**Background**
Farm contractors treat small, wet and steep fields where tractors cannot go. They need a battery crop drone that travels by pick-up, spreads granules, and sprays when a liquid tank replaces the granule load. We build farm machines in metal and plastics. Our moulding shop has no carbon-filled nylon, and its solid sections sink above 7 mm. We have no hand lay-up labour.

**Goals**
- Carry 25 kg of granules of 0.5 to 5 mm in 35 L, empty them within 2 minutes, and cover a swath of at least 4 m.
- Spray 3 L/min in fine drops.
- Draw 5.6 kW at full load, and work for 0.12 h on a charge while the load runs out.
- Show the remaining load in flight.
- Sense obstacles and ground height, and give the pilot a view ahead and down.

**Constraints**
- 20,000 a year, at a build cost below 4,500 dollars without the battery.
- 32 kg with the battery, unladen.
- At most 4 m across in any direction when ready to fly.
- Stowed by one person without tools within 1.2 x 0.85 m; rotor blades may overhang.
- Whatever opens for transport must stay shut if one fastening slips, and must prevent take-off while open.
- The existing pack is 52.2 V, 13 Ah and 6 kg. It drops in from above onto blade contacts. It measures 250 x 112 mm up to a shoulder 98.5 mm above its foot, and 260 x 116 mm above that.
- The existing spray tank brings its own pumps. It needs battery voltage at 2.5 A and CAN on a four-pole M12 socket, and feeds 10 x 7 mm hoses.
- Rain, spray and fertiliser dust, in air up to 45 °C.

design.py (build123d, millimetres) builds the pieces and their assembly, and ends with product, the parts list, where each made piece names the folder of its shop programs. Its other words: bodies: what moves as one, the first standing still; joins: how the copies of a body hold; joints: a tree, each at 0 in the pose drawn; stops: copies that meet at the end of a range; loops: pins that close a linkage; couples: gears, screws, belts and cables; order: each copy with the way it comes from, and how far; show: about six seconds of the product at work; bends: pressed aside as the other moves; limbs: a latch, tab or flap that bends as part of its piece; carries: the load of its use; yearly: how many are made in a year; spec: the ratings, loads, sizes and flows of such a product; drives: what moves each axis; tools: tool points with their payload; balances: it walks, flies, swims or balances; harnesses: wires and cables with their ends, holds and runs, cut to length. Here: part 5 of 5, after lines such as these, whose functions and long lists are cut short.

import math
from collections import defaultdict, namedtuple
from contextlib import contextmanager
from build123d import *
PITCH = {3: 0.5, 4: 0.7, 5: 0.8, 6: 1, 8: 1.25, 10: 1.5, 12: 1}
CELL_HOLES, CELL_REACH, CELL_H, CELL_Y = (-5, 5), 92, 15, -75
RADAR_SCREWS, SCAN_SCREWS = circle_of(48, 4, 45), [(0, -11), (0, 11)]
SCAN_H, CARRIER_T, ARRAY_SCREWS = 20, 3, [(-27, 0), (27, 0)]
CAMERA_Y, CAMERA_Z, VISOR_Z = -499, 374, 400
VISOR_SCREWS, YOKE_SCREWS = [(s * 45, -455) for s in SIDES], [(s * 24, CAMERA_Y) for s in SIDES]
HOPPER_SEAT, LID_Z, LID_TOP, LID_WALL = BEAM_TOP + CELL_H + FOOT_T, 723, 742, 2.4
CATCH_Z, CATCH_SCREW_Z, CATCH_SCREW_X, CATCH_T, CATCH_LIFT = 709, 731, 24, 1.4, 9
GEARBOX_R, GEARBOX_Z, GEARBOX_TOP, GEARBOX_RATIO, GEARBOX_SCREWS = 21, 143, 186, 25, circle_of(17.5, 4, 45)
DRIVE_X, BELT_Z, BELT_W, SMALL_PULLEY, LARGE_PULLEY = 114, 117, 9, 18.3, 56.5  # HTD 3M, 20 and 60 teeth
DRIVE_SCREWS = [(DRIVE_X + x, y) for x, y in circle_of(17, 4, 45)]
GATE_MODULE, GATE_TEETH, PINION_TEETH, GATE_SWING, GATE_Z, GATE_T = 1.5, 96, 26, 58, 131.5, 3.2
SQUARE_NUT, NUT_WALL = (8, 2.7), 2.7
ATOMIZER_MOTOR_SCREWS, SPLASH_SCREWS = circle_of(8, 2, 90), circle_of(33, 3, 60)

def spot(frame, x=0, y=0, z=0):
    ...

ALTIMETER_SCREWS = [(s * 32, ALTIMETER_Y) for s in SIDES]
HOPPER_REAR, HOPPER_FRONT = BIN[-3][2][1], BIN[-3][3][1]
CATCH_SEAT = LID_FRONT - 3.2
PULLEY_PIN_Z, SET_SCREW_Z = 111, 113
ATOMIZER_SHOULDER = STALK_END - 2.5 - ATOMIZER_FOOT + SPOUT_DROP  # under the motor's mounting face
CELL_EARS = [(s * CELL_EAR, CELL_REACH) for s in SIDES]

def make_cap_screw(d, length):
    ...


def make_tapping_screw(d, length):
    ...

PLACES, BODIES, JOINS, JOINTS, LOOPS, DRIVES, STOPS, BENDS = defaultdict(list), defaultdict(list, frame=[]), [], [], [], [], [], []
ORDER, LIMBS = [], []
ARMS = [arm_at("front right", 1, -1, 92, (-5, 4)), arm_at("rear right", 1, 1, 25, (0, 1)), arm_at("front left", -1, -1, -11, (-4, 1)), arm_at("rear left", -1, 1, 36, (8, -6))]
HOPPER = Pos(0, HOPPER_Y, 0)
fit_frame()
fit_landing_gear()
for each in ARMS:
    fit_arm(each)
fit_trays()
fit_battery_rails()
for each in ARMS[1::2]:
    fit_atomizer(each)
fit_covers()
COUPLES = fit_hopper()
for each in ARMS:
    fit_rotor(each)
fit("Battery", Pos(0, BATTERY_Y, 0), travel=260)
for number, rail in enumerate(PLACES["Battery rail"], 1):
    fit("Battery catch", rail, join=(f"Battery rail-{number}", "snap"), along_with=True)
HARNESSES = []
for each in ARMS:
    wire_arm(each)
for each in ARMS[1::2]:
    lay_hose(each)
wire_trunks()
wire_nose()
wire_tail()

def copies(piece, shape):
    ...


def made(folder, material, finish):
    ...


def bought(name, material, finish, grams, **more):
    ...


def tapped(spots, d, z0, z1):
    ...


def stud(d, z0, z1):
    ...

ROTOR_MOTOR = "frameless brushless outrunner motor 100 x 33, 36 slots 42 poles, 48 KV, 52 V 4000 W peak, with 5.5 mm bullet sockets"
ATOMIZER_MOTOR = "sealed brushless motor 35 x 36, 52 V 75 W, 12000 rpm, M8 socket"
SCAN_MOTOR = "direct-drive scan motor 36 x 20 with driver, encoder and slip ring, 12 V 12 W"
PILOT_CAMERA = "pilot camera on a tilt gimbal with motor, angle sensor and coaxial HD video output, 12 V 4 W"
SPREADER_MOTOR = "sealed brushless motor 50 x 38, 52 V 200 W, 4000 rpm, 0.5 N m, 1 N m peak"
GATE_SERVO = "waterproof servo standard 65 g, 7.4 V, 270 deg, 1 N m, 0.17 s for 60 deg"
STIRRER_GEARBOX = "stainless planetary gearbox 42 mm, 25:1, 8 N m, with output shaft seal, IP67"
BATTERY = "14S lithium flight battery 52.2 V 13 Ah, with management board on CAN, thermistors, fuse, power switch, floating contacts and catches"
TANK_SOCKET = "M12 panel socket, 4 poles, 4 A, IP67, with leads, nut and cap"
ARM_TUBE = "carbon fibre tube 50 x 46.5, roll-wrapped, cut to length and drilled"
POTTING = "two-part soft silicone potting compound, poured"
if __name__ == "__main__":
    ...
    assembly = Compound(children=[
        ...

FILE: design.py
        *copies("Cap screw M4x55", make_cap_screw(4, 55)),  # Cap screw M4x55
        *copies("Cap screw M5x12", make_cap_screw(5, 12)),  # Cap screw M5x12
        *copies("Cap screw M5x20", make_cap_screw(5, 20)),  # Cap screw M5x20
        *copies("Tapping screw 2.9x8", make_tapping_screw(2.9, 8)),  # Tapping screw 2.9x8
        *copies("Tapping screw 2.9x9.5", make_tapping_screw(2.9, 9.5)),  # Tapping screw 2.9x9.5
        *copies("Tapping screw 2.9x13", make_tapping_screw(2.9, 13)),  # Tapping screw 2.9x13
    ])

AT_WORK = {**{f"{arm.name} rotor": arm.side * arm.end * 720 for arm in ARMS}, "spreader disc": 720, "radar scan": 360, "right atomizer": 1440, "left atomizer": -1440}

product = {
    "name": "Crop spreading and spraying drone",
    "yearly": 20000,
    "pieces": {
        "Side beam right": made("side_beam_right", "aluminium 6061-T6", "black anodised"),
        "Side beam left": made("side_beam_left", "aluminium 6061-T6", "black anodised"),
        "Crossbeam": made("crossbeam", "aluminium 6061-T6", "black anodised"),
        "Cable saddle": made("cable_saddle", "PA6", "black plastic"),
        "Arm clip": made("arm_clip", "TPU 60 Shore D", "black plastic"),
        "Battery rail": made("battery_rail", "PA6-GF30", "black plastic"),
        "Hinge root right": made("hinge_root_right", "aluminium 6061-T6", "#26282b paint"),
        "Hinge root left": made("hinge_root_left", "aluminium 6061-T6", "#26282b paint"),
        "Arm socket right": made("arm_socket_right", "aluminium A380", "#26282b paint"),
        "Arm socket left": made("arm_socket_left", "aluminium A380", "#26282b paint"),
        "Latch lever": made("latch_lever", "aluminium A380", "#26282b paint"),
        "Latch link": made("latch_link", "stainless steel 420", "stainless steel"),
        "Anchor pin": made("anchor_pin", "stainless steel 420", "stainless steel"),
        "Knee pin": made("knee_pin", "stainless steel 420", "stainless steel"),
        "Hinge pivot": made("hinge_pivot", "stainless steel 420", "stainless steel"),
        "Lever screw": made("lever_screw", "stainless steel 304", "stainless steel"),
        "Hinge spacer": made("hinge_spacer", "acetal (POM)", "black plastic"),
        "Cable bush": made("cable_bush", "rubber EPDM", "black rubber"),
        "Landing hoop right": made("landing_hoop_right", "aluminium 6061-T6", "#3a3c3f anodised"),
        "Landing hoop left": made("landing_hoop_left", "aluminium 6061-T6", "#3a3c3f anodised"),
        "Leg socket right": made("leg_socket_right", "PA6-GF30", "#595d61 plastic"),
        "Leg socket left": made("leg_socket_left", "PA6-GF30", "#595d61 plastic"),
        "Leg tee": made("leg_tee", "PA6-GF30", "black plastic"),
        "Leg crossbar": made("leg_crossbar", "aluminium 6061-T6", "#3a3c3f anodised"),
        "Motor mount": made("motor_mount", "aluminium A380", "#26282b paint"),
        "Motor guard": made("motor_guard", "PA6", "#3f4144 plastic"),
        "Controller case": made("controller_case", "PA6-GF30 V0", "black plastic"),
        "Controller sink": made("controller_sink", "aluminium A380", "aluminium"),
        "Motor base": made("motor_base", "aluminium A380", "#26282b paint"),
        "Bearing cap": made("bearing_cap", "aluminium A380", "aluminium"),
        "Bearing spacer": made("bearing_spacer", "aluminium 6061-T6", "aluminium"),
        "Motor shaft": made("motor_shaft", "stainless steel 420", "stainless steel"),
        "Motor bell": made("motor_bell", "aluminium A380", "#26282b paint"),
        "Cooling cover": made("cooling_cover", "PA6-GF30", "black plastic"),
        "Blade clamp": made("blade_clamp", "aluminium 6061-T6", "black anodised"),
        "Blade strap": made("blade_strap", "aluminium 6061-T6", "black anodised"),
        "Blade bolt": made("blade_bolt", "stainless steel 304", "stainless steel"),
        "Blade washer": made("blade_washer", "acetal (POM)", "white plastic"),
        "Blade insert": made("blade_insert", "aluminium 7075-T6", "black anodised"),
        "Blade CCW": made("blade_ccw", "PA6-GF30", "#2b2e31 plastic"),
        "Blade CW": made("blade_cw", "PA6-GF30", "#2b2e31 plastic"),
        "Atomizer stalk": made("atomizer_stalk", "PA6-GF30", "black plastic"),
        "Atomizer housing": made("atomizer_housing", "PP-GF30", "black plastic"),
        "Splash guard": made("splash_guard", "PP-GF30", "black plastic"),
        "Atomizer disc": made("atomizer_disc", "acetal (POM)", "black plastic"),
        "Nose shell": made("nose_shell", "ASA", "#a9b0b5 plastic"),
        "Fascia": made("fascia", "ASA", "#a9b0b5 plastic"),
        "Nose tray": made("nose_tray", "ASA", "#a9b0b5 plastic"),
        "Rear cover": made("rear_cover", "ASA", "#a9b0b5 plastic"),
        "Rear tray": made("rear_tray", "ASA", "#a9b0b5 plastic"),
        "Camera visor": made("camera_visor", "PA6-GF30", "#3f4144 plastic"),
        "Lamp housing": made("lamp_housing", "PC", "#55585b plastic"),
        "Lamp lens": made("lamp_lens", "PC", "clear"),
        "Avionics cover": made("avionics_cover", "aluminium A380", "aluminium"),
        "Radar base": made("radar_base", "aluminium A380", "#5d6063 paint"),
        "Radome": made("radome", "ASA", "#a9b0b5 plastic"),
        "Array carrier": made("array_carrier", "PA6-GF30", "black plastic"),
        "Hopper": made("hopper", "HDPE", "#e9edf0 plastic"),
        "Hopper lid": made("hopper_lid", "PC", "#62655f plastic"),
        "Lid hinge": made("lid_hinge", "PA6-GF30", "black plastic"),
        "Lid catch": made("lid_catch", "PA6", "#595d61 plastic"),
        "Spreader body": made("spreader_body", "PA6-GF30", "#3f4144 plastic"),
        "Spreader deck": made("spreader_deck", "PA6-GF30", "#3f4144 plastic"),
        "Hopper gate": made("hopper_gate", "acetal (POM)", "white plastic"),
        "Gate pinion": made("gate_pinion", "PA6-GF30", "black plastic"),
        "Spreader guard": made("spreader_guard", "PP", "black plastic"),
        "Spreader disc": made("spreader_disc", "PA6-GF30", "black plastic"),
        "Stirrer": made("stirrer", "PA6-GF30", "black plastic"),
        "Spreader spindle": made("spreader_spindle", "stainless steel 303", "stainless steel"),
        "Leg fairing": made("leg_fairing", "ASA", "#6a6e72 plastic"),
        "Hose nipple": made("hose_nipple", "PP-GF30", "black plastic"),
        "Hopper guide": made("hopper_guide", "PA6", "black plastic"),
        "Hopper foot": made("hopper_foot", "stainless steel 304", "stainless steel"),
        "Hopper toe": made("hopper_toe", "stainless steel 304", "stainless steel"),
        "Cell stop": made("cell_stop", "aluminium A380", "#26282b paint"),
        "Safety hook": made("safety_hook", "PA6", "#3f4144 plastic"),
        "Blade bushing": made("blade_bushing", "stainless steel 304", "stainless steel"),
        "Controller seal": made("controller_seal", "rubber EPDM", "black rubber"),
        "Controller gasket": made("controller_gasket", "rubber EPDM", "black rubber"),
        "Socket gasket": made("socket_gasket", "foam", "black foam"),
        "Apron": made("apron", "ASA", "#a9b0b5 plastic"),
        "Controller board": made("controller_board", "FR4", "green plastic"),
        "Front board": made("front_board", "FR4", "green plastic"),
        "Rear board": made("rear_board", "FR4", "green plastic"),
        "Avionics board": made("avionics_board", "FR4", "green plastic"),
        "Payload board": made("payload_board", "FR4", "green plastic"),
        "Radio board": made("radio_board", "FR4", "green plastic"),
        "Lamp board": made("lamp_board", "FR4", "white plastic"),
        "Arm tube CCW": bought(f"{ARM_TUBE} for a CCW rotor", "carbon fibre epoxy", "#1d1f22 plastic", 205),
        "Arm tube CW": bought(f"{ARM_TUBE} for a CW rotor", "carbon fibre epoxy", "#1d1f22 plastic", 205),
        "Stator": bought(ROTOR_MOTOR, "copper on silicon steel", "copper", 1040),
        "Magnet ring": bought(ROTOR_MOTOR, "steel", "#77746e paint", 470),
        "Bearing 6002 outer ring": {"bought": "BEARING 6002"},
        "Bearing 6002 inner ring": {"bought": "BEARING 6002"},
        "Bearing 608 outer ring": {"bought": "BEARING 608"},
        "Bearing 608 inner ring": {"bought": "BEARING 608"},
        "Circlip": bought("shaft circlip DIN 471 15 x 1, groove 14.3 x 1.1", "spring steel", "blackened spring steel", 0.7, flexible=True),
        "Blind rivet": bought("blind rivet 4 x 10", "stainless steel", "stainless steel", 0.9, set=True),
        "Thermal pad": bought("self-adhesive thermal pad 32 x 36 x 1.25, 5 W/mK, squeezed to 1", "silicone", "grey rubber", 3),
        "Latch sensor": bought("potted magnetic proximity switch 5 V", "PBT", "black plastic", 3, threads=tapped([(0, 0)], 3, 0, -5.5)),
        "Load cell": bought("bending beam load cell 30 kg, 350 ohm bridge", "aluminium", "aluminium", 62, threads=tapped(CELL_EARS, 5, CELL_H, CELL_H - 8)),
        "Atomizer motor": bought(ATOMIZER_MOTOR, "aluminium", "black anodised", 110, threads=tapped(ATOMIZER_MOTOR_SCREWS, 3, 0, -5)),
        "Atomizer motor shaft": bought(ATOMIZER_MOTOR, "stainless steel", "stainless steel", 9, threads=stud(5, -ATOMIZER_SHOULDER, -ATOMIZER_SHOULDER - 13)),
        "Scan motor": bought(SCAN_MOTOR, "aluminium", "black anodised", 35, threads=tapped(SCAN_SCREWS, 3, 0, 5.5)),
        "Scan motor rotor": bought(SCAN_MOTOR, "aluminium", "black anodised", 30, threads=tapped(SCAN_SCREWS, 3, SCAN_H, SCAN_H - 6.5)),
        "Radar array": bought("24 GHz phased-array antenna panel 84 x 92", "aluminium", "#1f6b45 plastic", 110, threads=tapped(ARRAY_SCREWS, 3, 0, 7)),
        "Altimeter radar": bought("24 GHz downward and rearward radar module 12 V 4 W", "PBT", "dark grey plastic", 110, threads=tapped([(x, 0) for x, _ in ALTIMETER_SCREWS], 3, 0, -7)),
        "Stereo camera": bought("stereo depth camera 132 mm base, with its own processor and a serial output of obstacle distances, 5 V 2 W", "aluminium", "black plastic", 45),
        "Camera yoke": bought(PILOT_CAMERA, "PA6", "dark grey plastic", 60, threads=tapped([(x, 0) for x, _ in YOKE_SCREWS], 3, VISOR_Z - CAMERA_Z, VISOR_Z - CAMERA_Z - 7)),
        "Pilot camera": bought(PILOT_CAMERA, "aluminium", "dark grey plastic", 45),
        "Satellite antenna": bought("RTK helix antenna with M10 stud", "ASA", "dark grey plastic", 30, threads=stud(10, 0, -10)),
        "Radio antenna": bought("2.4 GHz antenna with M10 stud", "ASA", "black plastic", 15, threads=stud(10, 0, -10)),
        "Battery": bought(BATTERY, "PC", "#4a4d50 plastic", 5966),
        "Battery socket": bought("blade battery socket 60 V 200 A, 350 A peak, with two data contacts and screw flange, for boards", "PBT", "black plastic", 95),
        "Spreader motor": bought(SPREADER_MOTOR, "aluminium", "black anodised", 340, threads=tapped([(x - DRIVE_X, y) for x, y in DRIVE_SCREWS], 3, 0, 6)),
        "Spreader motor shaft": bought(SPREADER_MOTOR, "steel", "steel", 8),
        "Gate servo": bought(GATE_SERVO, "pa6, glass-filled", "black plastic", 64),
        "Gate servo output": bought(GATE_SERVO, "brass", "brass", 1.2, threads=tapped([(0, 0)], 3, 15.4, 10.6)),
        "Large pulley": bought("timing pulley HTD 3M, 60 teeth, 9 mm belt, bore 10, cross-pinned", "aluminium", "aluminium", 70),
        "Small pulley": bought("timing pulley HTD 3M, 20 teeth, 9 mm belt, D bore 6", "aluminium", "aluminium", 10, threads=[{"male": False, "d": 3, "pitch": PITCH[3], "from": [7, 0, SET_SCREW_Z], "to": [2.5, 0, SET_SCREW_Z]}]),
        "Belt": bought("timing belt HTD 351-3M-9", "rubber", "black rubber", 8),
        "Cross pin": bought("grooved pin ISO 8740 3 x 16", "stainless steel", "stainless steel", 0.9),
        "Lid pin": bought("grooved pin ISO 8742 4 x 32, grooved in its middle third", "stainless steel", "stainless steel", 3.1),
        "Lock nut M4": {"bought": "ISO10511 M4"},
        "Lock nut M5": {"bought": "ISO7040 M5"},
        "Antenna nut": {"bought": "ISO4035 M10"},
        "Grommet": bought("rubber grommet 6 x 20 x 2.2", "rubber", "black rubber", 3),
        "Link nut": {"bought": "ISO4035 M4", "finish": "stainless steel"},
        "Latch magnet": bought("neodymium disc magnet 6 x 3, epoxy-coated", "NdFeB", "black paint", 0.6),
        "Mount rivet": bought("blind rivet 4 x 10", "stainless steel", "stainless steel", 0.9, set=True),
        "Frame pin": bought("grooved pin ISO 8740 8 x 12", "stainless steel", "stainless steel", 4.6),
        "Link spring": bought("stack of six disc springs 12 x 4.2 x 0.6, 950 N as fitted", "stainless steel", "stainless steel", 2.8),
        "Blade spring": bought("disc spring 23.7 x 14.3 x 0.4, 0.9 high", "stainless steel", "stainless steel", 0.9, flexible=True),
        "Stop screw": {"bought": "ISO4026 M5x6", "finish": "stainless steel"},
        "Thumb screw": bought("knurled thumb screw DIN 464 M5 x 12 with nylon patch", "stainless steel", "blackened steel", 14, threads=stud(5, 0, -12)),
        "Collar nut": bought("thin square nut DIN 562 M5", "stainless steel", "stainless steel", 1, threads=tapped([(0, 0)], 5, 0, SQUARE_NUT[1])),
        "Stirrer gearbox": bought(STIRRER_GEARBOX, "stainless steel", "stainless steel", 250, threads=tapped(GEARBOX_SCREWS, 3, GEARBOX_Z, GEARBOX_Z + 7)),
        "Stirrer gearbox input": bought(STIRRER_GEARBOX, "steel", "steel", 7),
        "Stirrer gearbox output": bought(STIRRER_GEARBOX, "stainless steel", "stainless steel", 22),
        "Shear pin": bought("grooved pin ISO 8740 2 x 16, brass, shears at 6 N m", "brass", "brass", 0.4),
        "O-ring": bought("O-ring 19 x 1.5", "rubber EPDM", "black rubber", 0.1),
        "Battery catch": bought(BATTERY, "spring steel", "stainless steel", 17, flexible=True),
        "Video link": bought("sealed 5.8 GHz digital HD video transmitter with coaxial camera input, CAN and two antennas, 12 V 6 W", "aluminium", "black anodised", 60),
        "Tank socket": bought(TANK_SOCKET, "brass", "black plastic", 16, threads=stud(12, 0, 10)),
        "Tank socket nut": bought("panel nut M12 x 1", "brass", "nickel", 4, threads=tapped([(0, 0)], 12, 0, 4)),
        "Vent membrane": bought("self-adhesive vent membrane 10 mm, IP67", "polyester", "white plastic", 0.03),
        "Front potting": bought(POTTING, "silicone", "dark grey rubber", 135),
        "Rear potting": bought(POTTING, "silicone", "dark grey rubber", 128),
        "Avionics potting": bought(POTTING, "silicone", "dark grey rubber", 132),
        "Payload potting": bought(POTTING, "silicone", "dark grey rubber", 142),
        "Radio potting": bought(POTTING, "silicone", "dark grey rubber", 72),
        "Set screw": {"bought": "ISO4026 M3x4", "finish": "stainless steel"},
        "Button screw M3x6": {"bought": "ISO7380 M3x6", "finish": "stainless steel"},
        "Button screw M3x8": {"bought": "ISO7380 M3x8", "finish": "stainless steel"},
        "Button screw M3x10": {"bought": "ISO7380 M3x10", "finish": "stainless steel"},
        "Button screw M4x10": {"bought": "ISO7380 M4x10", "finish": "stainless steel"},
        "Pivot washer": bought("large washer ISO 7093 M4, 12 x 1", "stainless steel", "stainless steel", 0.8),
        "Button screw M8x12": {"bought": "ISO7380 M8x12", "finish": "stainless steel"},
        "Cap screw M3x10": {"bought": "ISO4762 M3x10", "finish": "stainless steel"},
        "Cap screw M4x8": {"bought": "ISO4762 M4x8", "finish": "stainless steel"},
        "Cap screw M4x10": {"bought": "ISO4762 M4x10", "finish": "stainless steel"},
        "Cap screw M4x14": {"bought": "ISO4762 M4x14", "finish": "stainless steel"},
        "Cap screw M4x20": {"bought": "ISO4762 M4x20", "finish": "stainless steel"},
        "Cap screw M4x25": {"bought": "ISO4762 M4x25", "finish": "stainless steel"},
        "Cap screw M4x35": {"bought": "ISO4762 M4x35", "finish": "stainless steel"},
        "Cap screw M4x40": {"bought": "ISO4762 M4x40", "finish": "stainless steel"},
        "Cap screw M4x50": {"bought": "ISO4762 M4x50", "finish": "stainless steel"},
        "Cap screw M4x55": {"bought": "ISO4762 M4x55", "finish": "stainless steel"},
        "Cap screw M5x12": {"bought": "ISO4762 M5x12", "finish": "stainless steel"},
        "Cap screw M5x20": {"bought": "ISO4762 M5x20", "finish": "stainless steel"},
        "Tapping screw 2.9x8": {"bought": "TAPPING 2.9x8", "finish": "stainless steel"},
        "Tapping screw 2.9x9.5": {"bought": "TAPPING 2.9x9.5", "finish": "stainless steel"},
        "Tapping screw 2.9x13": {"bought": "TAPPING 2.9x13", "finish": "stainless steel"},
    },
    "bodies": BODIES,
    "joins": JOINS,
    "joints": JOINTS,
    "loops": LOOPS,
    "stops": STOPS,
    "couples": COUPLES,
    "drives": DRIVES,
    "bends": BENDS,
    "limbs": [{"name": "catch", "of": "Lid catch-1", "box": [[-20, CATCH_SEAT - 4, CATCH_Z - 10], [20, HOPPER_FRONT + 3, CATCH_SCREW_Z - 7.5]],
               "at": spot(HOPPER, 0, CATCH_SEAT - CATCH_T / 2, CATCH_SCREW_Z - 7.5), "axis": [-1, 0, 0], "range": [0, CATCH_LIFT]}, *LIMBS],
    # VBAT, 52.2 V (58.8 V charged), 130 A in a loaded hover: battery (fused and switched inside) > rear board > both rear arms, and by two trunks > front board > both front arms.
    #   Each arm takes 32 A, 77 A at the peak, to its controller board, whose bridge feeds the stator by three phase leads.
    # VPAY, 52.2 V, 7 A: rear board > 10 A fuse > payload board. Each of its bridges has a shunt and a fuse: spreader motor 4 A (5 A fuse), atomizers 1.5 A (2 A fuses).
    # VTANK, 52.2 V, 2.5 A: rear board > 3 A fuse > capped socket, with CAN, for the pump drivers, flow meter and level gauge that come with the spray tank.
    # Four 100 V converters on the front board: FLIGHT_12V, 0.4 A > flight controller, which falls back on +12V through a diode; +12V, 0.8 A > avionics board > pilot camera, lamps;
    #   RADAR_12V, 1 A > avionics board > radar's scan motor and slip ring; VIDEO_12V, 0.5 A > video link.
    # +12V, 0.8 A: rear board > radio board > altimeter.
    # +5V, 0.6 A: avionics board > stereo camera. +7V4, 1.5 A: payload board > gate servo.
    # CAN joins all boards, the battery, the video link and both radars. The load cells go to the front board; the four latch sensors lie in series to the avionics board, which arms the motors only while all are shut.
    # There is no stop button and no brake: the pilot stops the rotors by radio, and the battery's switch cuts everything.
    "harnesses": HARNESSES,
    "order": ORDER,
    "balances": True,
    "tools": [{"on": "Hopper-1", "at": spot(HOPPER, z=HOPPER_SEAT), "payload_kg": 25}],
    "carries": [{"on": ["Hopper-1"], "newtons": 245}],
    "show": [
        {"move": {"catch": CATCH_LIFT}, "seconds": 0.2},
        {"move": {"lid": 95}, "seconds": 0.7},
        {"move": {"lid": 0}, "seconds": 0.7},
        {"move": {"catch": 0}, "seconds": 0.2},
        {"move": {**AT_WORK, "gate": GATE_SWING, "camera tilt": 70}, "seconds": 2, "steady": True},
        {"move": {**{joint: 2 * turn for joint, turn in AT_WORK.items()}, "gate": 0, "camera tilt": 0}, "seconds": 2, "steady": True},
    ],
    "spec": {"grams": 32000, "volts": 52.2, "watts": 5600, "run_hours": 0.12},
}
